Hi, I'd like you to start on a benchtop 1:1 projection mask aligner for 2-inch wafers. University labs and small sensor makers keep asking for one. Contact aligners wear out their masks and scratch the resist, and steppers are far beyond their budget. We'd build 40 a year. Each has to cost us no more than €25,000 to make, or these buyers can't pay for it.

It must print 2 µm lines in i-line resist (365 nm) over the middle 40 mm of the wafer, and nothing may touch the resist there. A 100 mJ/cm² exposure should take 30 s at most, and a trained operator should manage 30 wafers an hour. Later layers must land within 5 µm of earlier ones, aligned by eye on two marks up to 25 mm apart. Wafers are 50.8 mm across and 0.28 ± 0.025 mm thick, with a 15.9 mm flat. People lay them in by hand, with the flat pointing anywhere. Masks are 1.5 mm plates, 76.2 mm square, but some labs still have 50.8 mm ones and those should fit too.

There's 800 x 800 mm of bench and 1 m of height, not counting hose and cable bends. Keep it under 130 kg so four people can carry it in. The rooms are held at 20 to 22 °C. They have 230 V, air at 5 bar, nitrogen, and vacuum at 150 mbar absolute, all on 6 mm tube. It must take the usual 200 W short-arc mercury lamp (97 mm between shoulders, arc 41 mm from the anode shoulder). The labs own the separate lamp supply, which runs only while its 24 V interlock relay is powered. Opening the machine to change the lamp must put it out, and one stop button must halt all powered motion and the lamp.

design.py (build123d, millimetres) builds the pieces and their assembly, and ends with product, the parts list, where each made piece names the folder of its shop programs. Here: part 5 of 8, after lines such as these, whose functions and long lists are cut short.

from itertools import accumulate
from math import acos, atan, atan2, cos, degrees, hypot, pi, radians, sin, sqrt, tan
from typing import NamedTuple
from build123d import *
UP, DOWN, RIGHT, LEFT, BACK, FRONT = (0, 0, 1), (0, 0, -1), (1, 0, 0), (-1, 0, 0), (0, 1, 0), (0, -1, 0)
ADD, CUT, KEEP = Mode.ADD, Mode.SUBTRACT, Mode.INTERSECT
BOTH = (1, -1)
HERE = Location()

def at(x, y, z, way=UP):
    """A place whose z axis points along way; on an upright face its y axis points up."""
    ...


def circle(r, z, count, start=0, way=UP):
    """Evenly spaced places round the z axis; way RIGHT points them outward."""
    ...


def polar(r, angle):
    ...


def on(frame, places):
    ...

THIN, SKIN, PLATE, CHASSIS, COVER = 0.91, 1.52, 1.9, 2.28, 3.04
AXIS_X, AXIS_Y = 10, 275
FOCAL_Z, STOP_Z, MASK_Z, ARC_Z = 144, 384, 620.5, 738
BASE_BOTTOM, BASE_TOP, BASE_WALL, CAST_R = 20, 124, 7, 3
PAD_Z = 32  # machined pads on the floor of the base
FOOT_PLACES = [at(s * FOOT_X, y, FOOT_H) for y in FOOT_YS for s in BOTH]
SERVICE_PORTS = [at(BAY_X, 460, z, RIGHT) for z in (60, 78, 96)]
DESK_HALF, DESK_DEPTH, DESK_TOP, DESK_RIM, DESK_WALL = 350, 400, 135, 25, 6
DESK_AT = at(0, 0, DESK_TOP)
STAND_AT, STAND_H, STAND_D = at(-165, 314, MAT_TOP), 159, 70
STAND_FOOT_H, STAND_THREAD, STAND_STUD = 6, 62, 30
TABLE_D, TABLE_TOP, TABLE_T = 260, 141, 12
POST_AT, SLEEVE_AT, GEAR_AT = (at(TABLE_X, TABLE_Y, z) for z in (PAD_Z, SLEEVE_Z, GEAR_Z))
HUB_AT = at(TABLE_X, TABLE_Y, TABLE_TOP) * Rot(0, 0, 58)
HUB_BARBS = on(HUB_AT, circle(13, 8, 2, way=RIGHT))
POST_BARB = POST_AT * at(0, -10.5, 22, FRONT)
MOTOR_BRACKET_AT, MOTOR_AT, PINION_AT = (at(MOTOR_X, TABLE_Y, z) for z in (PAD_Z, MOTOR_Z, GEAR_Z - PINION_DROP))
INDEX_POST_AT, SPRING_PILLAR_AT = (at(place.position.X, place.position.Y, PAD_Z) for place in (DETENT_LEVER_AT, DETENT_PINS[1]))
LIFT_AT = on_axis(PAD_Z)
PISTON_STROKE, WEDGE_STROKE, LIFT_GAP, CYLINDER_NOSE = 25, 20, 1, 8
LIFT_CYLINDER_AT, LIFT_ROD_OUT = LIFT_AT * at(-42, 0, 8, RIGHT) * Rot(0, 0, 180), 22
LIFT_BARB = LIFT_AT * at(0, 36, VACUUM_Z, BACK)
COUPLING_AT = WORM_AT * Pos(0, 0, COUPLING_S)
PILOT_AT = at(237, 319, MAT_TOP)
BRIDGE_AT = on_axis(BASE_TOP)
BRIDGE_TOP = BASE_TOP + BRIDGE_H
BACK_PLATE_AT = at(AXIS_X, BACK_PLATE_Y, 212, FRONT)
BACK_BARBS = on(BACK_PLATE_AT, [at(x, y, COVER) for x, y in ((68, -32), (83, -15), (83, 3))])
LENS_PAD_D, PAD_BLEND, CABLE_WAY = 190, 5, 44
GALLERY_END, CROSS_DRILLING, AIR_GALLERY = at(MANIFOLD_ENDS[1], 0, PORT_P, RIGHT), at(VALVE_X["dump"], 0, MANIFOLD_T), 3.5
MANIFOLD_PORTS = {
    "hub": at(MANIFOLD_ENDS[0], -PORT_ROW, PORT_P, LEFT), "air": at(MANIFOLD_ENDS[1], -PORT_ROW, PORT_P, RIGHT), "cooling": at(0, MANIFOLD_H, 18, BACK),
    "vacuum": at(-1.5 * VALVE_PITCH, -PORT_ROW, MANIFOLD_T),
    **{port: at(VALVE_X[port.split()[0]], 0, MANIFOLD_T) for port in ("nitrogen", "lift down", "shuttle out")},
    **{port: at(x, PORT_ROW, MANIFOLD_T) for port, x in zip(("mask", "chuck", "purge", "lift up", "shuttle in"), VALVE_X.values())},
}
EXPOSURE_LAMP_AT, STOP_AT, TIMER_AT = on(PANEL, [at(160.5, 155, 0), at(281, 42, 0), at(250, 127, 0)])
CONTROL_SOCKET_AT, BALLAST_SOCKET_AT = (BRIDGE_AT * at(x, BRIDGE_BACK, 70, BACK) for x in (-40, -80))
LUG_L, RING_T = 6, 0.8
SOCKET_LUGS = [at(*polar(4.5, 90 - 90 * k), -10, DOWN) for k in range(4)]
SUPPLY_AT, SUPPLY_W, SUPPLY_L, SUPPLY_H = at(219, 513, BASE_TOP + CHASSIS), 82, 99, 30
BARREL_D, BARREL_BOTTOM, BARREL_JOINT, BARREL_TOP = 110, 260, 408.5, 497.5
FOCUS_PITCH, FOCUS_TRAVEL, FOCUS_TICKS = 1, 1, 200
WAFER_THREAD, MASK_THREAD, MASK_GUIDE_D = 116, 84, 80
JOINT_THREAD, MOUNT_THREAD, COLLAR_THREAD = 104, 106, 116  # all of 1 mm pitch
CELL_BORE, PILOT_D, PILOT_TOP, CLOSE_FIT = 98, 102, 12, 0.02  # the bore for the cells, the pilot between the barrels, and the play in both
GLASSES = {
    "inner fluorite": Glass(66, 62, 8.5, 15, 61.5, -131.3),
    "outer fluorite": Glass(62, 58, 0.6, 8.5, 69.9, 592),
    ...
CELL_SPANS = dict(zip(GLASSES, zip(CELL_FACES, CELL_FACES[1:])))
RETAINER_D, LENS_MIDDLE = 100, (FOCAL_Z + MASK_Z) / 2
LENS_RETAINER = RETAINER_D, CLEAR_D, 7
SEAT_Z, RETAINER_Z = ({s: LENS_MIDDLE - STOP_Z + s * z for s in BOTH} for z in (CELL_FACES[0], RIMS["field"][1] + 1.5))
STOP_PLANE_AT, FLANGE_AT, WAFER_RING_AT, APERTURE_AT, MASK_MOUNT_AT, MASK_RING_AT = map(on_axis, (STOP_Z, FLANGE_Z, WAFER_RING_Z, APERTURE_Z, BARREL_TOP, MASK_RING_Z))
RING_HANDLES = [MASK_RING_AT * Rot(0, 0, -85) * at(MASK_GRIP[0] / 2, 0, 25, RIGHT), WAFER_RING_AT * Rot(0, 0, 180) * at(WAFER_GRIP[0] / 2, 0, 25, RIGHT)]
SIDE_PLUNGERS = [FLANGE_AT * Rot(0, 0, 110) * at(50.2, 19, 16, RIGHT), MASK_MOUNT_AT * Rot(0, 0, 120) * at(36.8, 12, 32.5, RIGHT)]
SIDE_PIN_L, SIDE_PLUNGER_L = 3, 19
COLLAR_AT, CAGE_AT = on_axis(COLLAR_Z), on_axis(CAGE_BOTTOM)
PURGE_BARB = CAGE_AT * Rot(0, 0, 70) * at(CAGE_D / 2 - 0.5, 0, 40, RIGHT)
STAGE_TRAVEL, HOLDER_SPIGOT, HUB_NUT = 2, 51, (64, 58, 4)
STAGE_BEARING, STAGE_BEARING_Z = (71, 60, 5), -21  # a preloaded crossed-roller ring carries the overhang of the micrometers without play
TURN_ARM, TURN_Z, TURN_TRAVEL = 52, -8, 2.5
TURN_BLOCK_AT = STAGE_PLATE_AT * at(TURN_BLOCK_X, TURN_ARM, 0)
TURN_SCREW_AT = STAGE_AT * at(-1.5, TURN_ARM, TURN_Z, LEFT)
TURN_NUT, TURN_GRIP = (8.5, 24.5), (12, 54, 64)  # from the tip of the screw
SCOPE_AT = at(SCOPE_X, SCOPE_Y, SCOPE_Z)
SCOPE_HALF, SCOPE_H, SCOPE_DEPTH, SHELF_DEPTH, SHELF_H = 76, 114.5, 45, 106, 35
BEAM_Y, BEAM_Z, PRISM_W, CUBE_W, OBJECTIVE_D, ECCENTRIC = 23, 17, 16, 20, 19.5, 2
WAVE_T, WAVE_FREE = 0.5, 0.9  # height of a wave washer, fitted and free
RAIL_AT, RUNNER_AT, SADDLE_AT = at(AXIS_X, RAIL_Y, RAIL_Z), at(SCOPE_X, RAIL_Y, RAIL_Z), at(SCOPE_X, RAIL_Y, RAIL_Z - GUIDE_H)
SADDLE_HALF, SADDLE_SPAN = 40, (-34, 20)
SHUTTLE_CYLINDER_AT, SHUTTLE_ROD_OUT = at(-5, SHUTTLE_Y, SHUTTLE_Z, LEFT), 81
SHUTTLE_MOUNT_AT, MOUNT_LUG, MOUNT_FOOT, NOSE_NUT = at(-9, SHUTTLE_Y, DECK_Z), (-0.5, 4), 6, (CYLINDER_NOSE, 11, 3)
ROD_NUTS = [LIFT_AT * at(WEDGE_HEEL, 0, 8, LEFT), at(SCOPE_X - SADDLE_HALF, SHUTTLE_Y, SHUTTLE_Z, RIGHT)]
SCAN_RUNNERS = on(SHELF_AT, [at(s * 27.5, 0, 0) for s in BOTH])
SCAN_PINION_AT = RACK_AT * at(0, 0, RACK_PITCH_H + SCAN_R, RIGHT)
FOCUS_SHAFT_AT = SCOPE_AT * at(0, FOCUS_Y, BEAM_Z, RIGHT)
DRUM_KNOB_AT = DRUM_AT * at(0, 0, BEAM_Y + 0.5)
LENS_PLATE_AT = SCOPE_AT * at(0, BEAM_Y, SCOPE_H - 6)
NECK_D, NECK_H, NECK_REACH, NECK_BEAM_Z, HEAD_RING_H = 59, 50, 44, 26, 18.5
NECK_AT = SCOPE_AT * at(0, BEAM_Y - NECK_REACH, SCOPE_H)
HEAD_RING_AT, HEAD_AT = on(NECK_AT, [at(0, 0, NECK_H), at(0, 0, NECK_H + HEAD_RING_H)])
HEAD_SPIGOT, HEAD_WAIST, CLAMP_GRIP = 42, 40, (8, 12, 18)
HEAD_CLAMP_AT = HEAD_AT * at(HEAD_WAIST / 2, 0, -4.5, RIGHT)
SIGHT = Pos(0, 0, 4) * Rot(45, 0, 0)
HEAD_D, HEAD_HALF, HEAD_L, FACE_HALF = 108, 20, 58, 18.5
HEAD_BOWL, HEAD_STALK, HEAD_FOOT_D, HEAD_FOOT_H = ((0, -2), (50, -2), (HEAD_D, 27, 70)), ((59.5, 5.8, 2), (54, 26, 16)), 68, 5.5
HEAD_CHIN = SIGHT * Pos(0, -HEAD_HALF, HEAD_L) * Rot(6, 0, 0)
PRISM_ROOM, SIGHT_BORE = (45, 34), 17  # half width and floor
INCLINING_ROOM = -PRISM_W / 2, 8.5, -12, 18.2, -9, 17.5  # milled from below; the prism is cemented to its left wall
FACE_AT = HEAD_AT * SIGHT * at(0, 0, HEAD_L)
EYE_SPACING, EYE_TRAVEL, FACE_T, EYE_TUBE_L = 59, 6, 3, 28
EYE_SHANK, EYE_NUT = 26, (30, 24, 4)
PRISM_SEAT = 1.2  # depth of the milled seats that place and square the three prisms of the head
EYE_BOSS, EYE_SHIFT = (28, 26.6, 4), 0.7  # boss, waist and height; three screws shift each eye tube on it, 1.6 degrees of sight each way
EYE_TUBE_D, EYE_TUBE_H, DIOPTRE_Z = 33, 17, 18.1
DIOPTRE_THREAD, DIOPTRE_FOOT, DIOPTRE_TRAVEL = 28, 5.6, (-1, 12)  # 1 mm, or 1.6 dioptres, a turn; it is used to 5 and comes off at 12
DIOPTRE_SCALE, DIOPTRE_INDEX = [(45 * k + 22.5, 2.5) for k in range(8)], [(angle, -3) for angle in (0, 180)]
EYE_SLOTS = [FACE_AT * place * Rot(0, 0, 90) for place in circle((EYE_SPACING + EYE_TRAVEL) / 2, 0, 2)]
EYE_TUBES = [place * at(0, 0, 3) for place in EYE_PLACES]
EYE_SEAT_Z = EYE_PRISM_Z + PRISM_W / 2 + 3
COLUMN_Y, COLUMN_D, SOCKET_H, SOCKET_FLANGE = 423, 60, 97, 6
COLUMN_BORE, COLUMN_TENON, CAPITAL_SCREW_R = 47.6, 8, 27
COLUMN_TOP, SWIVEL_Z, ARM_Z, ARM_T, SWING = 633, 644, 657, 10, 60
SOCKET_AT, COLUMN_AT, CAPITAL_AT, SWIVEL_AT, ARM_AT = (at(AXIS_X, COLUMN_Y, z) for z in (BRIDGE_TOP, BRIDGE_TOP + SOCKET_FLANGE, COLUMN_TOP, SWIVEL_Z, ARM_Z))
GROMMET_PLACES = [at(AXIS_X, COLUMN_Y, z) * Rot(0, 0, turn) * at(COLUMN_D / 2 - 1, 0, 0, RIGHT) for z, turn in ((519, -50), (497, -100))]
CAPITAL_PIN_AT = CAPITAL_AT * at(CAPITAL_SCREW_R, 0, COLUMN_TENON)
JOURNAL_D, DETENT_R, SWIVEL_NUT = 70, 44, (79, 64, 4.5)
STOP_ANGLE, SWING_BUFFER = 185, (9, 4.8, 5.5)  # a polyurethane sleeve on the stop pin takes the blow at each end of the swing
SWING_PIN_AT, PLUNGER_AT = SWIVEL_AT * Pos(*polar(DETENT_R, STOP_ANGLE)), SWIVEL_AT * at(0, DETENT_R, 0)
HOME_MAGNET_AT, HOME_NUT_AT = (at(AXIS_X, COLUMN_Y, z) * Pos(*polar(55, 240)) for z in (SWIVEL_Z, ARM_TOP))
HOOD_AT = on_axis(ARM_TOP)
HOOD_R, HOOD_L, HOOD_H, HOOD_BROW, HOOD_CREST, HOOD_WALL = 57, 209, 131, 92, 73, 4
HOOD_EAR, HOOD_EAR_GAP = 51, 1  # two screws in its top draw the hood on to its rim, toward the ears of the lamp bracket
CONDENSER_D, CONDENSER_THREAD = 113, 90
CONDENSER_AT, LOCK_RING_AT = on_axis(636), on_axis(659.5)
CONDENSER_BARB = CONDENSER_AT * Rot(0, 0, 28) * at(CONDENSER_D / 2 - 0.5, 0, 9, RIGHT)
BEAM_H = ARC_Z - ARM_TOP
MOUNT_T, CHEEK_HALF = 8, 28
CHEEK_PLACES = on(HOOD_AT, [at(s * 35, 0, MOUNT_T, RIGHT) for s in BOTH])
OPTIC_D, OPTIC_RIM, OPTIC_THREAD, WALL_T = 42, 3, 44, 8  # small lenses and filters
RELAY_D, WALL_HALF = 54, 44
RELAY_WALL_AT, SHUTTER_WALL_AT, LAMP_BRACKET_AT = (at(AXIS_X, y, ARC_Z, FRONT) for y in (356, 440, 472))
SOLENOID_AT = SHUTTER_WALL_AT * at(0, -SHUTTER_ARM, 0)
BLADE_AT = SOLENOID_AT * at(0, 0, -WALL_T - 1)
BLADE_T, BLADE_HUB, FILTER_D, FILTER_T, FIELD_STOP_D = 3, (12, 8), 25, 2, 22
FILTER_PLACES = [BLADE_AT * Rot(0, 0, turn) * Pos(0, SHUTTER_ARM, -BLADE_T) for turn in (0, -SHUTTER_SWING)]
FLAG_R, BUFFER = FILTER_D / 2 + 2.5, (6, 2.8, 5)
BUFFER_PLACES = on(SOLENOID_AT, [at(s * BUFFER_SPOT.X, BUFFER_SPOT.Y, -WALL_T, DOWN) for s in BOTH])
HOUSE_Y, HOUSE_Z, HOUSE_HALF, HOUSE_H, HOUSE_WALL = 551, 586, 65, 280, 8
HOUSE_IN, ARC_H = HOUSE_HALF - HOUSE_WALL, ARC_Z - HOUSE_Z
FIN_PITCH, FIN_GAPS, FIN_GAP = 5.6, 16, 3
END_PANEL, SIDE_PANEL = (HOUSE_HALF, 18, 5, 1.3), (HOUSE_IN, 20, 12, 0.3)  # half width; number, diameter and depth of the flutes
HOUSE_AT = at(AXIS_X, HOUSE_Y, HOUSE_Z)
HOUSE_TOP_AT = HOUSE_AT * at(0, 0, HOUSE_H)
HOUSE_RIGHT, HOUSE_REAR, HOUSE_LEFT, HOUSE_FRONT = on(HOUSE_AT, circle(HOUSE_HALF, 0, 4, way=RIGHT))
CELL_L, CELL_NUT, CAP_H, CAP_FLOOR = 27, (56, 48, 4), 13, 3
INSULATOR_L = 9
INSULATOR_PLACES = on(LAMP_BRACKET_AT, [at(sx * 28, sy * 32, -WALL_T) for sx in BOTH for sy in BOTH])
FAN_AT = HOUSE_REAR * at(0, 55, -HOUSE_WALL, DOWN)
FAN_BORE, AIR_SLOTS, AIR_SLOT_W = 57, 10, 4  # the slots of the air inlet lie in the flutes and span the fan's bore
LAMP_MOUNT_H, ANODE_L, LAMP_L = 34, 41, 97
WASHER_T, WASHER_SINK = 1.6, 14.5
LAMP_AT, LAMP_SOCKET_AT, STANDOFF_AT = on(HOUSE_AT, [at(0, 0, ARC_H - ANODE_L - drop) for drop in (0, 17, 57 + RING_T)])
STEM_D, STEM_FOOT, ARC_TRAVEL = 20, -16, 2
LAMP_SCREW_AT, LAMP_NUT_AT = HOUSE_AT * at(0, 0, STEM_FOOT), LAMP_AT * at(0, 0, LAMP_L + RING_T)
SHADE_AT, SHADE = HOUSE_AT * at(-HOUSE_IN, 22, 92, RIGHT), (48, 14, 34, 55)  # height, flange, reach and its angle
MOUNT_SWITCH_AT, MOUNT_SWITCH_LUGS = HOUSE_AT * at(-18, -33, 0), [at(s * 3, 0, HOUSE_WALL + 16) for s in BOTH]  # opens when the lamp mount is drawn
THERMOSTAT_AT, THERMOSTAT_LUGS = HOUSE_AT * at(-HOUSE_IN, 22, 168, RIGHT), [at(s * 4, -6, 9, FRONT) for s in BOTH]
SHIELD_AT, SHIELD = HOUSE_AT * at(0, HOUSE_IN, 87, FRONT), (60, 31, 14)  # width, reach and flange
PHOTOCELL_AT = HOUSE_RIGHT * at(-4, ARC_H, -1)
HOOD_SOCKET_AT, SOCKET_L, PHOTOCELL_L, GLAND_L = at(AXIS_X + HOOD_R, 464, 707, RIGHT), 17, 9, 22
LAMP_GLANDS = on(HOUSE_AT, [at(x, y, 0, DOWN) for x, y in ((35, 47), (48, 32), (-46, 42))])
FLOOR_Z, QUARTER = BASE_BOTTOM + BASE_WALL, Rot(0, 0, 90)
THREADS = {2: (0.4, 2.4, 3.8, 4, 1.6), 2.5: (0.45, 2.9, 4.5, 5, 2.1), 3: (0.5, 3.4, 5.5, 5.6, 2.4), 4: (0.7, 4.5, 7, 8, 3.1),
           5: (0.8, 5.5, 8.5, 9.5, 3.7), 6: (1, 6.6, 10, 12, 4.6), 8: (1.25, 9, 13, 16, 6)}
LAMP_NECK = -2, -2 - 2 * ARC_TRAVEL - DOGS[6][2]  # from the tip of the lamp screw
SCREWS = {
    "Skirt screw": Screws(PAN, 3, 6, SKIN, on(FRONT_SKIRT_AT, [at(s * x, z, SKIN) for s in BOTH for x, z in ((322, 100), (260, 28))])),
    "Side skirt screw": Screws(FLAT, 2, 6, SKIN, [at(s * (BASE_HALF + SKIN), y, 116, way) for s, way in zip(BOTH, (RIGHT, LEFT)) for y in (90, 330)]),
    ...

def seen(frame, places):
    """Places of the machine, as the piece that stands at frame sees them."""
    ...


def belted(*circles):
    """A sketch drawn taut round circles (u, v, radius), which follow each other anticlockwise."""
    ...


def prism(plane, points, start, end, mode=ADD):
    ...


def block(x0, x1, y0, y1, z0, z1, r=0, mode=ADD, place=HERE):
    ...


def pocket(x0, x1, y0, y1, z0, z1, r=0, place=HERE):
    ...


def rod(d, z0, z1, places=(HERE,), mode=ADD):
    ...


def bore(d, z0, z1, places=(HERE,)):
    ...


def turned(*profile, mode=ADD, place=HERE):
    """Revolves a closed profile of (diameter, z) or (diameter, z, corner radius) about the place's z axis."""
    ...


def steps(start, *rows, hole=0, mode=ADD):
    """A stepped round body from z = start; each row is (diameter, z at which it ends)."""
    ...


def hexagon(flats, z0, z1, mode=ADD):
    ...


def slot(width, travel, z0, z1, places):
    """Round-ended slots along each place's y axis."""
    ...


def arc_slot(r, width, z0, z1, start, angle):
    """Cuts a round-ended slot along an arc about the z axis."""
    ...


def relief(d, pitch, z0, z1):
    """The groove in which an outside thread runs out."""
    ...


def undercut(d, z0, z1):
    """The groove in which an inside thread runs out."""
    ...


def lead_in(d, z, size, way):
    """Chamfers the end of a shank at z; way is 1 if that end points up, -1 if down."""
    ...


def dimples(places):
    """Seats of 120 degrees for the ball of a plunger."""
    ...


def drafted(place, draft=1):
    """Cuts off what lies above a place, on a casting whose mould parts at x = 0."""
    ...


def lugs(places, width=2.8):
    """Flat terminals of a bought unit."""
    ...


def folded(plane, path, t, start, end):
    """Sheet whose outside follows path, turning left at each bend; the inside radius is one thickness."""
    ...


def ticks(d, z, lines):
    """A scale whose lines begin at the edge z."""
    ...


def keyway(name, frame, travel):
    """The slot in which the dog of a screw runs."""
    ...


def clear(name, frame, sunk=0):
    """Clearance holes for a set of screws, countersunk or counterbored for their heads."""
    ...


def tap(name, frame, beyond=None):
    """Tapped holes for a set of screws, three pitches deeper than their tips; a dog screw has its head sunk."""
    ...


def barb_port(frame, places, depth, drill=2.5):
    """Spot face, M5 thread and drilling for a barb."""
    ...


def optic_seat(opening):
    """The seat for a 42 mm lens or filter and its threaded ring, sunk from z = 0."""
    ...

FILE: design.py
def make_drum_knob():
    with BuildPart() as piece:
        turned((5, 0), (15, 0), (14, 13, 1), (0, 13), (0, 10), (5, 10))
        slot(1.4, 2.6, -0.3, 0, [at(-4, 0, 13) * QUARTER])
        tap("Small knob screw", DRUM_KNOB_AT)
    return piece.part


def make_lens_plate():
    with BuildPart() as piece:
        block(-41, 41, -19, 15.8, -5, 0, 3)
        steps(0, (20.05, -4), (17, -5), mode=CUT)
        clear("Neck screw", LENS_PLATE_AT)
        tap("Lens plate screw", LENS_PLATE_AT)
    return piece.part


def make_fold_prism():
    half = PRISM_W / 2
    with BuildPart() as piece:
        prism(Plane.YZ, [(half, -half), (half, half), (-half, half)], -half, half)
    return piece.part


def make_inclining_prism():
    """Schmidt prism: the beam enters square to its underside, and after three reflections leaves square to its slope, 45 degrees over."""
    side = PRISM_W * sqrt(2)
    with BuildPart() as piece:
        prism(Plane.YZ, [(0, 0), (side, 0), polar(side, 45)], -PRISM_W / 2, PRISM_W / 2)
    return piece.part


def make_glass_block(width, depth, height):
    with BuildPart() as piece:
        block(-width / 2, width / 2, -depth / 2, depth / 2, 0, height)
    return piece.part


def make_neck():
    """Two prisms step the beam forward to the binocular head."""
    r, back = NECK_D / 2, NECK_REACH + SCOPE_DEPTH - BEAM_Y
    with BuildPart() as piece:
        with BuildSketch():
            Circle(r)
            Rectangle(NECK_D, back, align=(Align.CENTER, Align.MIN))
        extrude(amount=NECK_H)
        prism(Plane.YZ, [(-2, 0), (back, 0), (back, 28, 18), (42, NECK_H, 25), (-r - 1, NECK_H), (-r - 1, 29)], -r - 1, r + 1, KEEP)
        # The beam passes where the two rooms overlap
        pocket(-PRISM_W / 2, 11, 22, NECK_REACH + 13.5, 0, NECK_BEAM_Z + 8.5, 5)
        pocket(-PRISM_W / 2, 11, -13.5, 30, NECK_BEAM_Z - 8.5, NECK_H, 5)
        tap("Neck screw", NECK_AT)
        tap("Head ring screw", NECK_AT)
    return piece.part


def make_head_ring():
    with BuildPart() as piece:
        rod(NECK_D, 0, HEAD_RING_H)
        steps(0, (20, 9), (HEAD_SPIGOT, HEAD_RING_H), mode=CUT)
        bore(4, 0, 12, seen(HEAD_RING_AT, HEAD_CLAMP_AT))
        clear("Head ring screw", HEAD_RING_AT, sunk=5)
    return piece.part


def make_head_clamp_screw():
    d, start, end = CLAMP_GRIP
    with BuildPart() as piece:
        turned((0, 0), (3, 0), (4, 0.5), (4, start), (d, start), (d, end, 1), (0, end))
        relief(4, 0.7, start - 1.5, start)
    return piece.part


def head_form(length):
    """A bowl about the line of sight, flat above and below, on a round foot."""
    with BuildPart() as form:
        turned(*HEAD_BOWL, (HEAD_D, length), (0, length), place=SIGHT)
        drafted(SIGHT * at(0, HEAD_HALF, 0, BACK))
        drafted(HEAD_CHIN * at(0, 0, 0, FRONT))
        drafted(at(0, 0, 2, DOWN))
        turned((0, 0), (HEAD_FOOT_D, 0), (HEAD_FOOT_D, HEAD_FOOT_H, 1), *HEAD_STALK, (0, 27))
    return form.part


def make_binocular_head():
    with BuildPart() as piece:
        add(head_form(HEAD_L))
        steps(-9, (HEAD_SPIGOT - 0.05, -7), (HEAD_WAIST, -2), (HEAD_SPIGOT - 0.05, 0))
        # Prism rooms
        half, floor = PRISM_ROOM
        pocket(-half, half, -12.5, 12.5, floor + PRISM_SEAT, HEAD_L, 5, SIGHT)
        seat = CUBE_W / 2 + 0.03
        pocket(-seat, seat, -seat, seat, floor, floor + PRISM_SEAT, place=SIGHT)
        bore(7, 0, PRISM_SEAT, on(SIGHT, circle(seat * sqrt(2) - 3.3, floor, 4, 45)))
        slot(31, EYE_TRAVEL, -7.5, 0, seen(HEAD_AT, EYE_SLOTS))
        pocket(*INCLINING_ROOM, 3.5)
        bore(SIGHT_BORE, 6, floor, [SIGHT])
        tap("Face screw", HEAD_AT)
    return piece.part


def make_head_face():
    with BuildPart() as piece:
        rod(HEAD_D, 0, FACE_T)
        block(-HEAD_D, HEAD_D, -FACE_HALF, FACE_HALF, 0, FACE_T, mode=KEEP)
        block(-7.5, 7.5, -FACE_HALF, FACE_HALF, 0, 2 * FACE_T)
        slot(EYE_SHANK, EYE_TRAVEL, 0, FACE_T, seen(FACE_AT, EYE_SLOTS))
        clear("Face screw", FACE_AT)
    return piece.part


def eye_slide_blank():
    shoulder, thread, (boss, neck, height) = -FACE_T - WAVE_T, EYE_NUT[1], EYE_BOSS
    with BuildPart() as blank:
        steps(EYE_SEAT_Z - PRISM_SEAT, (thread - 1, EYE_SEAT_Z), (thread, shoulder), (EYE_SHANK - 0.05, -2.5), (61, 3), (boss, 3 + height), hole=SIGHT_BORE)
        steps(3.8, (boss + 1, 2.2 + height), hole=neck, mode=CUT)
        lead_in(thread, EYE_SEAT_Z, 0.5, -1)
        relief(thread, 0.75, shoulder - 1.2, shoulder)
    return blank.part


def make_eye_slide():
    """Its prism is cemented in a seat that is milled square to its lips. The nut seats on a shoulder and sets the squeeze of the wave washer."""
    edge, half = FACE_HALF + 0.05, PRISM_W / 2 + 0.02
    with BuildPart() as piece:
        add(eye_slide_blank())
        rod(HEAD_D, -20, 20, [at(-EYE_SPACING / 2, 0, 0)], KEEP)
        block(-21.5, 30, -edge - 2, edge + 2, -20, 20, mode=KEEP)
        with BuildSketch():
            Rectangle(60, 2 * edge)
            Circle((EYE_SHANK - 0.05) / 2, mode=CUT)
        extrude(amount=-2.5, mode=CUT)
        pocket(-PRISM_W, half, -half, half, EYE_SEAT_Z - PRISM_SEAT, EYE_SEAT_Z)
        bore(4, -PRISM_SEAT, 0, [at(half - 0.8, s * (half - 0.8), EYE_SEAT_Z) for s in BOTH])
    return piece.part


def make_eye_tube():
    """It is shifted on its slide until the two images fuse."""
    boss, _, height = EYE_BOSS
    with BuildPart() as piece:
        turned((0, 0), (40, 0), (40, height, 0.6), (EYE_TUBE_D, height), (EYE_TUBE_D, EYE_TUBE_H), (0, EYE_TUBE_H))
        steps(0, (boss + 2 * EYE_SHIFT, height + 0.3), (DIOPTRE_THREAD, EYE_TUBE_H), mode=CUT)
        ticks(EYE_TUBE_D, EYE_TUBE_H, DIOPTRE_INDEX)
        tap("Collimating screw", EYE_TUBES[0])
    return piece.part


def make_dioptre_sleeve():
    """Takes a 23.2 mm eyepiece. It turns in damping grease, and sets the length of the tube to the eye spacing and to the eye."""
    with BuildPart() as piece:
        steps(DIOPTRE_FOOT, (DIOPTRE_THREAD, DIOPTRE_Z), (EYE_TUBE_D, EYE_TUBE_L), hole=23.25)
        lead_in(DIOPTRE_THREAD, DIOPTRE_FOOT, 0.6, -1)
        relief(DIOPTRE_THREAD, 1, DIOPTRE_Z - 1.5, DIOPTRE_Z)
        ticks(EYE_TUBE_D, DIOPTRE_Z, DIOPTRE_SCALE)
        tap("Eyepiece screw", EYE_TUBES[0])
    return piece.part


def make_eyepiece():
    with BuildPart() as piece:
        turned((19, -20), (23.2, -20), (23.2, 0), (40, 0, 1), (40, 17), (38, 18), (38, 22), (42, 27), (42, 36, 1.2), (37, 36, 1), (33, 30), (19, 28))
    return piece.part


# ---------------------------------------------------------------- column and illuminator

def make_column_socket():
    with BuildPart() as piece:
        turned((CABLE_WAY + 2, 0), (91, 0), (91, SOCKET_FLANGE, 1), (70, SOCKET_FLANGE), (70, SOCKET_H - 1), (68, SOCKET_H),
               (COLUMN_D + 1.6, SOCKET_H), (COLUMN_D, SOCKET_H - 0.8), (COLUMN_D, SOCKET_FLANGE), (CABLE_WAY + 2, SOCKET_FLANGE))
        clear("Socket screw", SOCKET_AT)
        tap("Column set screw", SOCKET_AT)
    return piece.part


def make_column():
    height = COLUMN_TOP - BRIDGE_TOP - SOCKET_FLANGE
    with BuildPart() as piece:
        steps(0, (COLUMN_D - 0.04, height + COLUMN_TENON), hole=COLUMN_BORE)
        lead_in(COLUMN_D, 0, 1, -1)
        lead_in(COLUMN_D, height + COLUMN_TENON, 0.5, 1)
        bore(2.98, -6, 0, seen(COLUMN_AT, CAPITAL_PIN_AT))
        tap("Capital screw", COLUMN_AT)
        bore(9, -10, 1, seen(COLUMN_AT, GROMMET_PLACES))
        bore(15, 0, 2, seen(COLUMN_AT, GROMMET_PLACES))
    return piece.part


def make_grommet():
    with BuildPart() as piece:
        turned((4, -5), (9.2, -5), (9.2, 0), (14, 0), (14, 3, 1.4), (4, 3))
    return piece.part


def make_column_capital():
    top = SWIVEL_Z - COLUMN_TOP
    with BuildPart() as piece:
        steps(0, (120, top), (JOURNAL_D - 0.04, top + 8.05), (64, top + 12.5))
        relief(64, 0.75, top + 8.05, top + 9.15)
        steps(0, (COLUMN_D, COLUMN_TENON), (CABLE_WAY, 30), mode=CUT)
        bore(3.02, 0, 20, seen(CAPITAL_AT, CAPITAL_PIN_AT))
        clear("Capital screw", CAPITAL_AT, sunk=6)
        bore(4.98, -top, 0, seen(CAPITAL_AT, SWING_PIN_AT))
        bore(6, -top, 0, seen(CAPITAL_AT, PLUNGER_AT))
        bore(6.1, -3, 0, seen(CAPITAL_AT, HOME_MAGNET_AT))
    return piece.part


def make_swivel_ring():
    height = ARM_Z - SWIVEL_Z
    play = degrees(0.5 / DETENT_R)
    with BuildPart() as piece:
        rod(102, 0, height)
        steps(0, (JOURNAL_D, 8), (80, height), mode=CUT)
        arc_slot(DETENT_R, SWING_BUFFER[0] + 1, 0, SWING_BUFFER[2] + 1, STOP_ANGLE + play, SWING - 2 * play)
        dimples(seen(SWIVEL_AT, PLUNGER_AT))
        tap("Arm screw", SWIVEL_AT)
    return piece.part


def make_ball_plunger():
    with BuildPart() as piece:
        rod(6, -11, -0.1)
        bore(3.55, -4, 0)
        hexagon(3, -11, -9, CUT)
    return piece.part


def make_plunger_ball():
    with BuildPart() as piece:
        Sphere(1.75)
    return piece.part


def make_arm():
    axis = AXIS_Y - COLUMN_Y
    with BuildPart() as piece:
        block(-HOOD_R, HOOD_R, axis + 36, axis + HOOD_L, 0, ARM_T, 1)
        bore(CONDENSER_D + 2, 0, ARM_T, [at(0, axis, 0)])
        bore(28, 0, ARM_T, [at(0, -7, 0)])
        bore(6, -ARM_T, 0, seen(ARM_AT, HOME_NUT_AT))
        clear("Arm screw", ARM_AT, sunk=4.5)
        clear("Wall screw", ARM_AT, sunk=4.5)
        clear("Hood screw", ARM_AT, sunk=4)
        tap("Mirror mount screw", ARM_AT)
    return piece.part


def hood_form(inset, bottom, back):
    r = HOOD_R - inset
    slope = (HOOD_H - HOOD_BROW) / (HOOD_R + HOOD_CREST)
    with BuildPart(mode=Mode.PRIVATE) as form:
        with BuildSketch(Plane.XY.offset(bottom)):
            Circle(r)
            Rectangle(2 * r, back, align=(Align.CENTER, Align.MIN))
        extrude(amount=HOOD_H - inset - bottom)
        split(bisect_by=Plane((0, HOOD_CREST, HOOD_H - inset), z_dir=(0, -slope, 1)), keep=Keep.BOTTOM)
        brow = [edge for edge in form.edges() if min(v.Z for v in edge.vertices()) > bottom + 1 and edge not in form.edges().filter_by(Axis.X)]
        fillet(brow, CAST_R if inset else 1)
    return form.part


def hood_room():
    """What the core leaves free: the inside, less the bosses for the screws, and the finger notches."""
    with BuildPart() as room:
        add(hood_form(HOOD_WALL, -10, HOOD_L + 10))
        bore(10, -22, 4, seen(HOOD_AT, SCREWS["Hood screw"].places))
        rod(70, -HOOD_R - 1, HOOD_R + 1, [at(0, HOOD_L + 31, BEAM_H, RIGHT)])
    return room.part


def make_hood():
    with BuildPart() as piece:
        add(hood_form(0, 0, HOOD_L))
        add(hood_room(), mode=CUT)
        bore(16, -HOOD_WALL - 1, 0, seen(HOOD_AT, HOOD_SOCKET_AT))
        tap("Hood screw", HOOD_AT)
        clear("Hood top screw", HOOD_AT)
    return piece.part


def make_round_socket(poles):
    """Panel connector with its plug, the fan cable and the ballast's interlock."""
    with BuildPart() as piece:
        turned((0, -10), (16, -10), (16, 0), (24, 0), (24, 11, 1.5), (10, 12), (7, SOCKET_L), (0, SOCKET_L))
        bore(2, 1, 12, circle(12.5, 0, 16))
        lugs(SOCKET_LUGS[:poles], 1.5)
    return piece.part


def make_mirror_mount():
    """Takes the condenser below, and the cheeks of the mirror above."""
    r = HOOD_R - HOOD_WALL - 1
    with BuildPart() as piece:
        block(-r, r, -r, 75, 0, MOUNT_T)
        for corners, radius in zip(piece.edges().filter_by(Axis.Z).group_by(Axis.Y), (r - 0.5, 12)):
            fillet(corners, radius)
        rod(CONDENSER_THREAD, -17, 0)
        lead_in(CONDENSER_THREAD, -17, 0.7, -1)
        relief(CONDENSER_THREAD, 1, -2, 0)
        steps(-17, (80, 0), (61, MOUNT_T), mode=CUT)
        clear("Mirror mount screw", HOOD_AT)
        clear("Cheek screw", HOOD_AT)
    return piece.part


def make_mirror_cheek():
    middle = BEAM_H - MOUNT_T
    with BuildPart() as piece:
        prism(Plane.XY, [(-CHEEK_HALF, 0), (CHEEK_HALF + 2, 0), (CHEEK_HALF + 2, middle + CHEEK_HALF), (CHEEK_HALF, middle + CHEEK_HALF), (-CHEEK_HALF, middle - CHEEK_HALF)], -4, 4)
        tap("Cheek screw", CHEEK_PLACES[0])
    return piece.part


def make_condenser_cell():
    with BuildPart() as piece:
        turned((80, 0), (CONDENSER_D - 1.5, 0), (CONDENSER_D, 0.8), (CONDENSER_D, 22.7), (CONDENSER_D - 1.5, 23.5), (CONDENSER_THREAD, 23.5), (CONDENSER_THREAD, 7),
               (86.1, 7), (86.1, 5), (80, 5))
        undercut(CONDENSER_THREAD, 7, 8.6)
        pocket(46, 60, -7, 7, 0, 5, 2, Rot(0, 0, -32))
        # Nitrogen that cools the mask
        barb_port(CONDENSER_AT, CONDENSER_BARB, 8.5)
        bore(2, 0, 10, seen(CONDENSER_AT, CONDENSER_BARB * at(0, 0, -7, FRONT)))
    return piece.part


def make_condenser_lock_ring():
    with BuildPart() as piece:
        steps(0, (CONDENSER_D, 7), hole=CONDENSER_THREAD)
        chamfer(piece.edges().filter_by(GeomType.CIRCLE).group_by(SortBy.RADIUS)[-1], 0.5)
    return piece.part


def optic_wall(frame, top):
    """An upright plate on the arm; the origin is the middle of the beam on its front face."""
    block(-WALL_HALF, WALL_HALF, -BEAM_H, top, -WALL_T, 0, 2)
    tap("Wall screw", frame)


def make_relay_wall():
    with BuildPart() as piece:
        optic_wall(RELAY_WALL_AT, 34)
        steps(0, (RELAY_D + 0.1, -2 * OPTIC_RIM), (RELAY_D - 4, -WALL_T), mode=CUT)
    return piece.part


def make_shutter_wall():
    with BuildPart() as piece:
        optic_wall(SHUTTER_WALL_AT, 52)
        optic_seat(FIELD_STOP_D)
        bore(6, -WALL_T, 0, seen(SHUTTER_WALL_AT, SOLENOID_AT))
        bore(2.98, -6, 0, seen(SHUTTER_WALL_AT, BUFFER_PLACES))
        clear("Solenoid screw", SHUTTER_WALL_AT)
    return piece.part


def make_lamp_bracket():
    """Its ears are set back, so that the socket in the hood passes them."""
    top = HOOD_H - BEAM_H - HOOD_WALL - HOOD_EAR_GAP
    with BuildPart() as piece:
        optic_wall(LAMP_BRACKET_AT, top)
        side = [(WALL_HALF, top - 22), (WALL_HALF, top - 12, 6.5), (HOOD_EAR, top - 12), (HOOD_EAR, top)]
        prism(Plane.XY, [*side, *[(-x, *rest) for x, *rest in side[::-1]]], -WALL_T, -2)
        optic_seat(38)
        clear("House screw", LAMP_BRACKET_AT)
        tap("Hood top screw", LAMP_BRACKET_AT)
    return piece.part


def make_solenoid_case():
    with BuildPart() as piece:
        rod(34, 0, 20)
        bore(4.05, 0, 15)
        tap("Solenoid screw", SOLENOID_AT)
    return piece.part


def make_solenoid_shaft():
    with BuildPart() as piece:
        rod(4, -17, 15)
    return piece.part


def make_shutter_blade():
    (hub, length), seats = BLADE_HUB, seen(BLADE_AT, FILTER_PLACES)
    with BuildPart() as piece:
        extrude(belted((0, 0, hub / 2), *[(seat.position.X, seat.position.Y, FLAG_R) for seat in reversed(seats)]), BLADE_T, dir=DOWN)
        rod(hub, -length, -BLADE_T)
        bore(4, -length, 0)
        bore(FILTER_D + 0.1, 0, FILTER_T, seats)
        bore(FIELD_STOP_D + 1, 0, BLADE_T, seats)
        tap("Blade set screw", BLADE_AT)
    return piece.part


def make_plain_round(d, length):
    """The barrel of the reed sensor, and its magnet."""
    with BuildPart() as piece:
        rod(d, 0, length)
    return piece.part


def make_insulator():
    with BuildPart() as piece:
        steps(-INSULATOR_L, (10, 0), hole=4.5)
    return piece.part


def fluted_panel(half, flutes, d, depth):
    """A wall of the lamp house; its fluted face lies in z = 0."""
    block(-half, half, 0, HOUSE_H, -HOUSE_WALL, 0)
    bore(d, 0, HOUSE_H, [at((k - (flutes - 1) / 2) * FIN_PITCH, 0, d / 2 - depth, BACK) for k in range(flutes)])


def make_house_front():
    with BuildPart() as piece:
        fluted_panel(*END_PANEL)
        bore(CELL_NUT[1] + 0.1, -HOUSE_WALL, 0, [at(0, ARC_H, 0)])
        bore(11, -INSULATOR_L, 0, seen(HOUSE_FRONT, INSULATOR_PLACES))
        clear("Panel screw", HOUSE_FRONT, sunk=3)
        clear("End plate screw", HOUSE_FRONT, sunk=3.5)
        tap("House screw", HOUSE_FRONT)
    return piece.part


def make_house_rear():
    fan, = seen(HOUSE_REAR, FAN_AT)
    with BuildPart() as piece:
        fluted_panel(*END_PANEL)
        bore(CELL_NUT[1] + 0.1, -HOUSE_WALL, 0, [at(0, ARC_H, 0)])
        for k in range(AIR_SLOTS):  # air inlet
            x = (k - (AIR_SLOTS - 1) / 2) * FIN_PITCH
            slot(AIR_SLOT_W, round(sqrt((FAN_BORE - AIR_SLOT_W) ** 2 - (2 * x) ** 2)), -HOUSE_WALL, 0, [fan * Pos(x, 0, 0)])
        clear("Panel screw", HOUSE_REAR, sunk=3)
        tap("Fan screw", HOUSE_REAR, beyond=3)
        tap("Shield screw", HOUSE_REAR)
    return piece.part


def make_house_right():
    with BuildPart() as piece:
        fluted_panel(*SIDE_PANEL)
        slot(11, 15, 0, 2, seen(HOUSE_RIGHT, PHOTOCELL_AT))
        bore(4, -HOUSE_WALL, 0, seen(HOUSE_RIGHT, PHOTOCELL_AT))
        tap("Panel screw", HOUSE_RIGHT)
        tap("Photocell screw", HOUSE_RIGHT)
    return piece.part


def make_house_left():
    with BuildPart() as piece:
        fluted_panel(*SIDE_PANEL)
        tap("Panel screw", HOUSE_LEFT)
        tap("Interlock screw", HOUSE_LEFT, beyond=3)
        tap("Thermostat screw", HOUSE_LEFT)
        tap("Shield screw", HOUSE_LEFT)
        clear("End plate screw", HOUSE_LEFT, sunk=3.5)
    return piece.part


def make_house_floor():
    with BuildPart() as piece:
        block(-HOUSE_IN, HOUSE_IN, -HOUSE_IN, HOUSE_IN, 0, HOUSE_WALL)
        bore(50, 0, HOUSE_WALL)
        bore(12, -HOUSE_WALL, 0, seen(HOUSE_AT, LAMP_GLANDS))
        bore(10, 0, HOUSE_WALL, seen(HOUSE_AT, MOUNT_SWITCH_AT))
        tap("End plate screw", HOUSE_AT)
        tap("Lamp mount screw", HOUSE_AT)
        tap("House earth screw", HOUSE_AT)
    return piece.part


def make_house_roof():
    """Air leaves by the middle hole and turns outward under the cap, so that no light gets out."""
    with BuildPart() as piece:
        block(-HOUSE_IN, HOUSE_IN, -HOUSE_IN, HOUSE_IN, -HOUSE_WALL, 0)
        pocket(-44, 44, -47, 47, -5, 0, 6)
        bore(44, -HOUSE_WALL, 0)
        tap("End plate screw", HOUSE_TOP_AT)
        tap("Chimney screw", HOUSE_TOP_AT)
    return piece.part


def make_chimney_cap():
    """A finned section; two channels across its underside let the air out between the fins."""
    half = (FIN_GAPS * FIN_PITCH + FIN_PITCH - FIN_GAP) / 2
    with BuildPart() as piece:
        with BuildSketch(Plane.XZ):
            Rectangle(2 * half, CAP_H, align=(Align.CENTER, Align.MIN))
            with Locations((0, CAP_FLOOR + CAP_H)):
                with GridLocations(FIN_PITCH, 0, FIN_GAPS, 1):
                    SlotOverall(2 * CAP_H, FIN_GAP, rotation=90, mode=CUT)
        extrude(amount=HOUSE_HALF, both=True)
        for s in BOTH:
            pocket(-half + 2, half - 2, s * 28, s * 46, 0, CAP_FLOOR + FIN_GAP / 2 + 0.5, 5)
        clear("Chimney screw", HOUSE_TOP_AT, sunk=CAP_H - CAP_FLOOR)
    return piece.part


def make_optic_cell():
    """Holds the collector before the arc, and the spherical mirror behind it."""
    _, thread, nut = CELL_NUT
    wall = -CELL_L - HOUSE_WALL
    with BuildPart() as piece:
        steps(wall - nut - 0.5, (thread, -CELL_L), (52, 0))
        lead_in(thread, wall - nut - 0.5, 0.5, -1)
        relief(thread, 0.75, wall + 1, wall + 2.5)
        optic_seat(38)
    return piece.part


def make_fan():
    with BuildPart() as piece:
        block(-30, 30, -30, 30, 0, 15, 4)
        bore(FAN_BORE, 0, 15)
        rod(26, 0, 14)
        for place in circle(0, 0, 4, 45):
            block(10, 30, -1.5, 1.5, 0, 2, place=place)
        with Locations(*[place * Rot(35, 0, 0) for place in circle(19.5, 8.5, 7)]):
            Box(15, 13, 1)
        clear("Fan screw", FAN_AT)
    return piece.part


def make_light_shield():
    """A shelf over the fan, which keeps the arc from shining out through the air inlet."""
    width, reach, flange = SHIELD
    with BuildPart() as piece:
        folded(Plane.YZ, [(0, reach), (0, 0), (flange, 0)], THIN, -width / 2, width / 2)
        clear("Shield screw", SHIELD_AT)
    return piece.part


def make_switch_shade():
    """Bright sheet that stands between the arc and the interlock switch, and is open toward the fan."""
    height, flange, reach, angle = SHADE
    with BuildPart() as piece:
        folded(Plane.XZ, [(-flange, 0), (0, 0), polar(reach, angle)], THIN, -height, 0)
        clear("Shield screw", SHADE_AT)
    return piece.part


def make_thermostat():
    with BuildPart() as piece:
        middle = 0, 0, 9
        extrude(belted((-12, 0, 3.5), middle, (12, 0, 3.5), middle), RING_T, dir=UP)
        rod(16, RING_T, 11)
        lugs(THERMOSTAT_LUGS, 4.8)
        clear("Thermostat screw", THERMOSTAT_AT)
    return piece.part


def make_mount_switch():
    """The origin is the tip of its plunger, which the lamp mount presses in."""
    with BuildPart() as piece:
        steps(0, (4, 1), (10, HOUSE_WALL), (13, HOUSE_WALL + 16))
        hexagon(14, HOUSE_WALL, HOUSE_WALL + 3)
        lugs(MOUNT_SWITCH_LUGS)
    return piece.part


def make_photocell():
    with BuildPart() as piece:
        with BuildSketch():
            SlotOverall(25, 10, rotation=90)
        extrude(amount=4)
        steps(4, (9, 7), (6, PHOTOCELL_L))
        clear("Photocell screw", PHOTOCELL_AT)
    return piece.part


def make_gland():
    with BuildPart() as piece:
        turned((7, -8), (12, -8), (12, 5.5), (16.8, 5.5), (16.7, 16), (12, GLAND_L), (7, GLAND_L))
        hexagon(15, 0, 3.5)
        bore(7, -8, GLAND_L)
    return piece.part


def make_lamp_mount():
    screws = seen(HOUSE_AT, SCREWS["Lamp mount screw"].places)
    with BuildPart() as piece:
        turned((STEM_D, 18), (32, 18), (32, 0), (94, 0), (94, -LAMP_MOUNT_H, 5), (24, -LAMP_MOUNT_H), (24, -14), (STEM_D, -14))
        undercut(24, -16, -14)
        # Wide holes let the arc be centred sideways
        bore(6.5, -LAMP_MOUNT_H, 0, screws)
        bore(WASHER_SINK, -WASHER_T, LAMP_MOUNT_H, screws)
        tap("Stem key", HOUSE_AT)
        tap("Lamp stop screw", HOUSE_AT)
    return piece.part


def make_lamp_stem():
    """Slides on a key to set the height of the arc; the origin is its upper face."""
    foot = LAMP_SCREW_AT.position.Z - STANDOFF_AT.position.Z
    with BuildPart() as piece:
        rod(STEM_D - 0.05, foot, 0)
        bore(5, -11, 0)
        keyway("Stem key", STANDOFF_AT, 2 * ARC_TRAVEL)
    return piece.part


def make_lamp_screw():
    """The lamp's stem stands on its tip; a dog in the neck behind the tip ends its travel."""
    collar, neck = LAMP_NECK
    with BuildPart() as piece:
        turned((0, -60), (30, -60, 2), (30, -22), (24, -22), (24, neck), (15, neck), (15, collar), (19.5, collar), (19.5, 0), (0, 0))
        lead_in(24, neck, 0.7, 1)
        relief(24, 1, -22, -20)
    return piece.part


def make_standoff():
    """Ceramic insulator with two M5 studs."""
    with BuildPart() as piece:
        steps(-8, (5, 0), (20, 40), (5, 46))
    return piece.part

def make_lamp_socket():
    """Finned anode socket, tapped 8-32 UNC for the lamp's stud."""
    with BuildPart() as piece:
        steps(0, (10, 5), (22, 7), (14, 10), (22, 12), (14, 15), (22, 17))
        steps(0, (5, 8), (4.17, 17), mode=CUT)
    return piece.part


def make_lamp():
    """200 W short-arc mercury lamp, anode down."""
    with BuildPart() as piece:
        turned((0, -7), (4.17, -7), (4.17, 0), (10, 0), (10, 16), (7, 16), (7, ANODE_L - 18), (18, ANODE_L, 22), (7, ANODE_L + 18), (7, LAMP_L - 16),
               (10, LAMP_L - 16), (10, LAMP_L), (4.17, LAMP_L), (4.17, LAMP_L + 7), (0, LAMP_L + 7))
    return piece.part


# ---------------------------------------------------------------- materials and threads

IRON, CAST_ALU, BAR_ALU, SHEET_ALU, PROFILE_ALU = "cast iron", "aluminium A356", "aluminium 6061-T6", "aluminium 5052-H32", "aluminium 6063-T6"
SHEET_STEEL, STEEL, TOOL_STEEL, STAINLESS, BRASS = "steel DC01", "steel C45", "tool steel O1", "stainless steel 303", "brass C360"
GREY, SLATE, BLACK, SILVER = "#a3a4a1 paint", "#5f6a72 paint", "#161616 anodised", "aluminium"


def made(material, finish, *names):
    return {name: {"folder": name.lower().replace(" ", "_"), "material": material, "finish": finish} for name in names}


def male(d, pitch, z0, z1, place=HERE):
    return {"male": True, "d": d, "pitch": pitch, "from": spot(place, 0, 0, z0), "to": spot(place, 0, 0, z1)}


def female(*sizes):
    return {**male(*sizes), "male": False}


def tapped(name, frame):
    screws = SCREWS[name]
    return [female(screws.d, THREADS[screws.d][0], -screws.grip, -screws.length - 1, place) for place in seen(frame, screws.places)]


def barb_thread(frame, place):
    return female(5, 0.8, 0, -5, *seen(frame, place))


def plunger_thread(frame, place):
    return female(8, 1.25, SIDE_PLUNGER_L, SIDE_PIN_L, *seen(frame, place))


def spot(place, x=0, y=0, z=0):
    return list((place * Pos(x, y, z)).position)


def way(place, sign=1):
    return list(place.z_axis.direction * sign)


LENSES, LENS_CELLS = ([f"{kind.capitalize()} {part}" for kind in kinds] for part, kinds in (("lens", GLASSES), ("cell", CELL_SPANS)))
MADE = {
    **made(IRON, GREY, "Base", "Bridge"),
    **made(IRON, "cast iron", "Lift housing"),
    **made(CAST_ALU, GREY, "Desk", "Hood", "Binocular head"),
    **made(SHEET_STEEL, GREY, "Front skirt", "Right skirt", "Left skirt"),
    **made("spring steel", "blackened steel", "Iris blade"),
    **made(SHEET_ALU, GREY, "Right cover", "Left cover", "Hatch", "Hatch ledge", "Front cover", "Rear cover"),
    **made(SHEET_ALU, SLATE, "Back plate", "Right chassis", "Left chassis", "Console back", "Name plate", "Rating plate", "Station lid"),
    **made(SHEET_ALU, BLACK, "Top plate", "Blanking plate", "Stage cover"),
    **made(BAR_ALU, SLATE, "Table"),
    **made(BAR_ALU, GREY, "Microscope body", "Neck", "Head face", "Eye slide", "Eye tube", "Dioptre sleeve"),
    **made(BAR_ALU, SILVER, "Motor bracket", "Knob bracket", "Lift cap", "Knob ring", "Stand foot", "Wafer stand", "Shuttle arm", "Shuttle mount",
           "Switch stand", "Valve manifold", "Column socket", "Arm", "House floor", "House roof", "Console stay"),
    **made(BAR_ALU, BLACK, "Rotation knob", "Lens flange", "Wafer focus ring", "Lower barrel", "Upper barrel", *LENS_CELLS,
           "Lens retainer", "Aperture ring", "Iris ring", "Mask mount", "Mask focus ring", "Reference cage", "Reference ring",
           "Stage plate", "Y slide", "X slide", "Mask holder", "Micrometer bracket", "Turn block", "Saddle", "Scan bush", "Nose",
           "Drum knob", "Lens plate", "Swivel ring", "Mirror mount", "Condenser cell", "Condenser retainer", "Relay wall", "Shutter wall",
           "Lamp bracket", "Optic retainer", "Shutter blade", "Optic cell", "Cell nut", "Lamp mount", "Mirror cheek", "Upper iris cam", "Lower iris cam",
           "Aperture index", "Mount sleeve", "Hub lid"),
    **made(BAR_ALU, "#55525a anodised", "Stage housing"),
    **made(BAR_ALU, "#a8717f anodised", "Condenser lock ring"),
    **made(PROFILE_ALU, SILVER, "House front", "House rear", "House right", "House left", "Chimney cap"),
    **made(STAINLESS, "stainless steel", "Carrying bush", "Stand top", "Table post", "Table sleeve", "Table pinion", "Chuck", "Chuck top", "Hub cap",
           "Worm", "Worm shaft", "Knob shaft", "Ring handle", "Cage collar", "Stage hub", "Scan pinion", "Scan shaft", "Focus shaft",
           "Head clamp screw", "Column capital", "Bearing spacer", "Index post", "Spring pillar", "Mitre shaft", "Mask nipple"),
    **made("stainless steel 17-4PH", "stainless steel", "Turn screw", "Pad ring"),  # from bar in condition H1025
    **made("stainless steel 304", "blackened steel", "Light shield"),
    **made(SHEET_ALU, SILVER, "Switch shade"),
    **made(STEEL, "chrome", "Column"),
    **made(STEEL, "blackened steel", "Lamp stem", "Lamp screw", "Detent lever"),
    **made(TOOL_STEEL, "steel", "Lift guide", "Half ball"),
    **made("nitriding steel 31CrMoV9", "steel", "Wedge", "Lift spindle", "Index ring"),
    **made(BRASS, "brass", "Table gear", "Index cam", "Hub nut", "Scan rack", "Objective tube", "Eye nut", "Swivel nut", "Lamp socket"),
    **made(BRASS, "chrome", "Thread sleeve", "Mask tube", "Small knob", "Focus bush", "Head ring"),
    **made(BRASS, "black paint", "Filter drum"),
    **made("phosphor bronze", "bronze", "Worm wheel"),
    **made("copper", "copper", "Lens shim"),
    **made("phenolic laminate", "brown plastic", "Insulator"),
    **made("spring steel", "steel", "Return spring", "Turn spring", "Detent spring"),
    **made("FR4", "green plastic", "Relay board"),
}

THREADED = {
    "Base": [*[female(10, 1.5, 0, 18, place) for place in FOOT_PLACES],
             *[female(10, 1, 0, -BASE_WALL, place) for place in SERVICE_PORTS], *[female(10, 1.5, 0, BASE_BOTTOM - PAD_Z, place) for place in (INDEX_POST_AT, SPRING_PILLAR_AT)]],
    "Foot bell": [male(10, 1.5, 0, 14)],
    "Service fitting": [male(10, 1, 0, -7)],
    "Barb": [male(5, 0.8, 0, -4)],
    "Bulkhead barb": [male(5, 0.8, 0, -4)],
    "Port plug": [male(5, 0.8, 0, -4)],
    "Valve manifold": [barb_thread(HERE, place) for place in (*MANIFOLD_PORTS.values(), GALLERY_END, CROSS_DRILLING)],
    "Back plate": [female(5, 0.8, 0, -COVER, place) for place in seen(BACK_PLATE_AT, BACK_BARBS)],
    "Bridge": [female(16, 1, 0, -8, place) for place in seen(BRIDGE_AT, [CONTROL_SOCKET_AT, BALLAST_SOCKET_AT])],
    "Power supply": tapped("Supply screw", SUPPLY_AT),
    "Pilot lamp": [male(10, 0.75, -PLATE, -10)],
    "Desk": [female(STAND_STUD, 1.5, -PLATE, -PLATE - 12, *seen(DESK_AT, STAND_AT)), female(10, 0.75, -PLATE, -PLATE - DESK_WALL, *seen(DESK_AT, PILOT_AT))],
    "Stand foot": [male(STAND_STUD, 1.5, -2.5, -13), male(STAND_THREAD, 1, STAND_FOOT_H + 2, STAND_FOOT_H + 7)],
    "Wafer stand": [female(STAND_THREAD, 1, STAND_FOOT_H, STAND_FOOT_H + 8), female(STAND_THREAD, 1, STAND_H, STAND_H - 8)],
    "Stand top": [male(STAND_THREAD, 1, -2, -7)],
    "Table post": [male(16, 1, 1.5 - TABLE_T, 1.5, *seen(POST_AT, HUB_AT)), barb_thread(POST_AT, POST_BARB)],
    "Hub cap": [female(16, 1, 2 - TABLE_T, 2), *[barb_thread(HUB_AT, place) for place in HUB_BARBS]],
    **{name: [male(10, 1.5, -2.5, -11)] for name in ("Index post", "Spring pillar")},
    "Lift housing": [female(CYLINDER_NOSE, 1, 0, 9, *seen(LIFT_AT, LIFT_CYLINDER_AT)), barb_thread(LIFT_AT, LIFT_BARB)],
    "Wedge": [female(4, 0.7, 0, -9.5, *seen(LIFT_AT, ROD_NUTS[0]))],
    "Shuttle arm": [female(4, 0.7, 0, 6)],
    "Nose nut": [female(CYLINDER_NOSE, 1, 0, NOSE_NUT[2])],
    "Table motor case": tapped("Motor screw", MOTOR_AT),
    "Lift cylinder case": [male(CYLINDER_NOSE, 1, 0, 8)],
    "Shuttle cylinder case": [male(CYLINDER_NOSE, 1, 0, 8)],
    "Lift cylinder rod": [male(4, 0.7, LIFT_ROD_OUT - 12, LIFT_ROD_OUT)],
    "Shuttle cylinder rod": [male(4, 0.7, SHUTTLE_ROD_OUT - 12, SHUTTLE_ROD_OUT)],
    "Mitre gear": [female(3, 0.5, 3, 8, at(0, 0, 16, RIGHT))],
    "Slip coupling": [female(3, 0.5, 0, -5.5, place) for place in seen(COUPLING_AT, SCREWS["Coupling set screw"].places)],
    "Timer": tapped("Timer screw", TIMER_AT),
    "Exposure lamp": [male(16, 1, 0, -12)],
    "Stop switch": [male(16, 1, 0, -12)],
    "Fuse holder": [male(16, 1, 0, -10)],
    "Regulator": [male(16, 1, -CHASSIS, 8), female(8, 1, 8, -14)],
    "Regulator knob": [male(8, 1, 12.5, -10)],
    "Toggle switch": [male(12, 0.75, -CHASSIS, 7)],
    "Toggle nut": [female(12, 0.75, 0, 3)],
    "Panel nut": [female(16, 1, 0, 3)],
    "Lens flange": [male(COLLAR_THREAD, 1, 0, 7, *seen(FLANGE_AT, COLLAR_AT)), plunger_thread(FLANGE_AT, SIDE_PLUNGERS[0])],
    "Side plunger": [male(8, 1.25, SIDE_PLUNGER_L, SIDE_PIN_L)],
    "Cage collar": [female(COLLAR_THREAD, 1, 8, 2)],
    "Reference cage": [barb_thread(CAGE_AT, PURGE_BARB)],
    "Wafer focus ring": [female(WAFER_THREAD, FOCUS_PITCH, 18.5, 32), female(3, 0.5, 0, -7, *seen(WAFER_RING_AT, RING_HANDLES[1]))],
    "Thread sleeve": [male(WAFER_THREAD, FOCUS_PITCH, -26, -0.2)],
    "Lower barrel": [female(JOINT_THREAD, 1, BARREL_JOINT - STOP_Z, PILOT_TOP + 2), female(RETAINER_D, 1, BARREL_BOTTOM - STOP_Z, RETAINER_Z[-1])],
    "Upper barrel": [male(JOINT_THREAD, 1, BARREL_JOINT - STOP_Z - 2, PILOT_TOP + 2), male(MOUNT_THREAD, 1, 2, 9, *seen(STOP_PLANE_AT, MASK_MOUNT_AT)),
                     female(RETAINER_D, 1, BARREL_TOP - STOP_Z + 9, RETAINER_Z[1])],
    "Lens retainer": [male(RETAINER_D, 1, 0, LENS_RETAINER[2])],
    "Mount sleeve": [female(MOUNT_THREAD, 1, 0, 9)],
    "Mask mount": [plunger_thread(MASK_MOUNT_AT, SIDE_PLUNGERS[1])],
    "Mask focus ring": [female(MASK_THREAD, FOCUS_PITCH, 16.5, 30.5), female(3, 0.5, 0, -7, *seen(MASK_RING_AT, RING_HANDLES[0]))],
    "Ring handle": [male(3, 0.5, -1.1, -6)],
    "Mask tube": [male(MASK_THREAD, FOCUS_PITCH, -25, -8)],
    "Stage hub": [male(HUB_NUT[1], 0.75, -0.9, -HUB_NUT[2] - 0.5, at(0, 0, STAGE_BEARING_Z))],
    "Hub nut": [female(HUB_NUT[1], 0.75, 0, HUB_NUT[2])],
    "Micrometer body": [female(6.35, 0.5, 44, 66)],
    "Micrometer thimble": [male(6.35, 0.5, 34, 70)],
    "Turn block": [female(4, 0.5, *TURN_NUT, *seen(TURN_BLOCK_AT, TURN_SCREW_AT))],
    "Turn screw": [male(4, 0.5, 0, TURN_NUT[1] + TURN_TRAVEL - 1.1)],
    "Shuttle runner": tapped("Saddle screw", RUNNER_AT),
    "Scan runner": tapped("Scan runner screw", SCAN_RUNNERS[0])[:4],
    "Saddle": [female(12, 1, SADDLE_HALF, SADDLE_HALF - 12, *seen(SADDLE_AT, SCAN_PINION_AT))],
    "Scan bush": [male(12, 1, SADDLE_HALF - 2, SADDLE_HALF - 10)],
    "Microscope body": [female(10, 0.75, SCOPE_HALF, SCOPE_HALF - 7, *seen(SCOPE_AT, FOCUS_SHAFT_AT))],
    "Focus bush": [male(10, 0.75, -1.2, -6)],
    "Head ring": [female(4, 0.7, 1, 9.5, *seen(HEAD_RING_AT, HEAD_CLAMP_AT))],
    "Head clamp screw": [male(4, 0.7, 0, CLAMP_GRIP[1] - 1.5)],
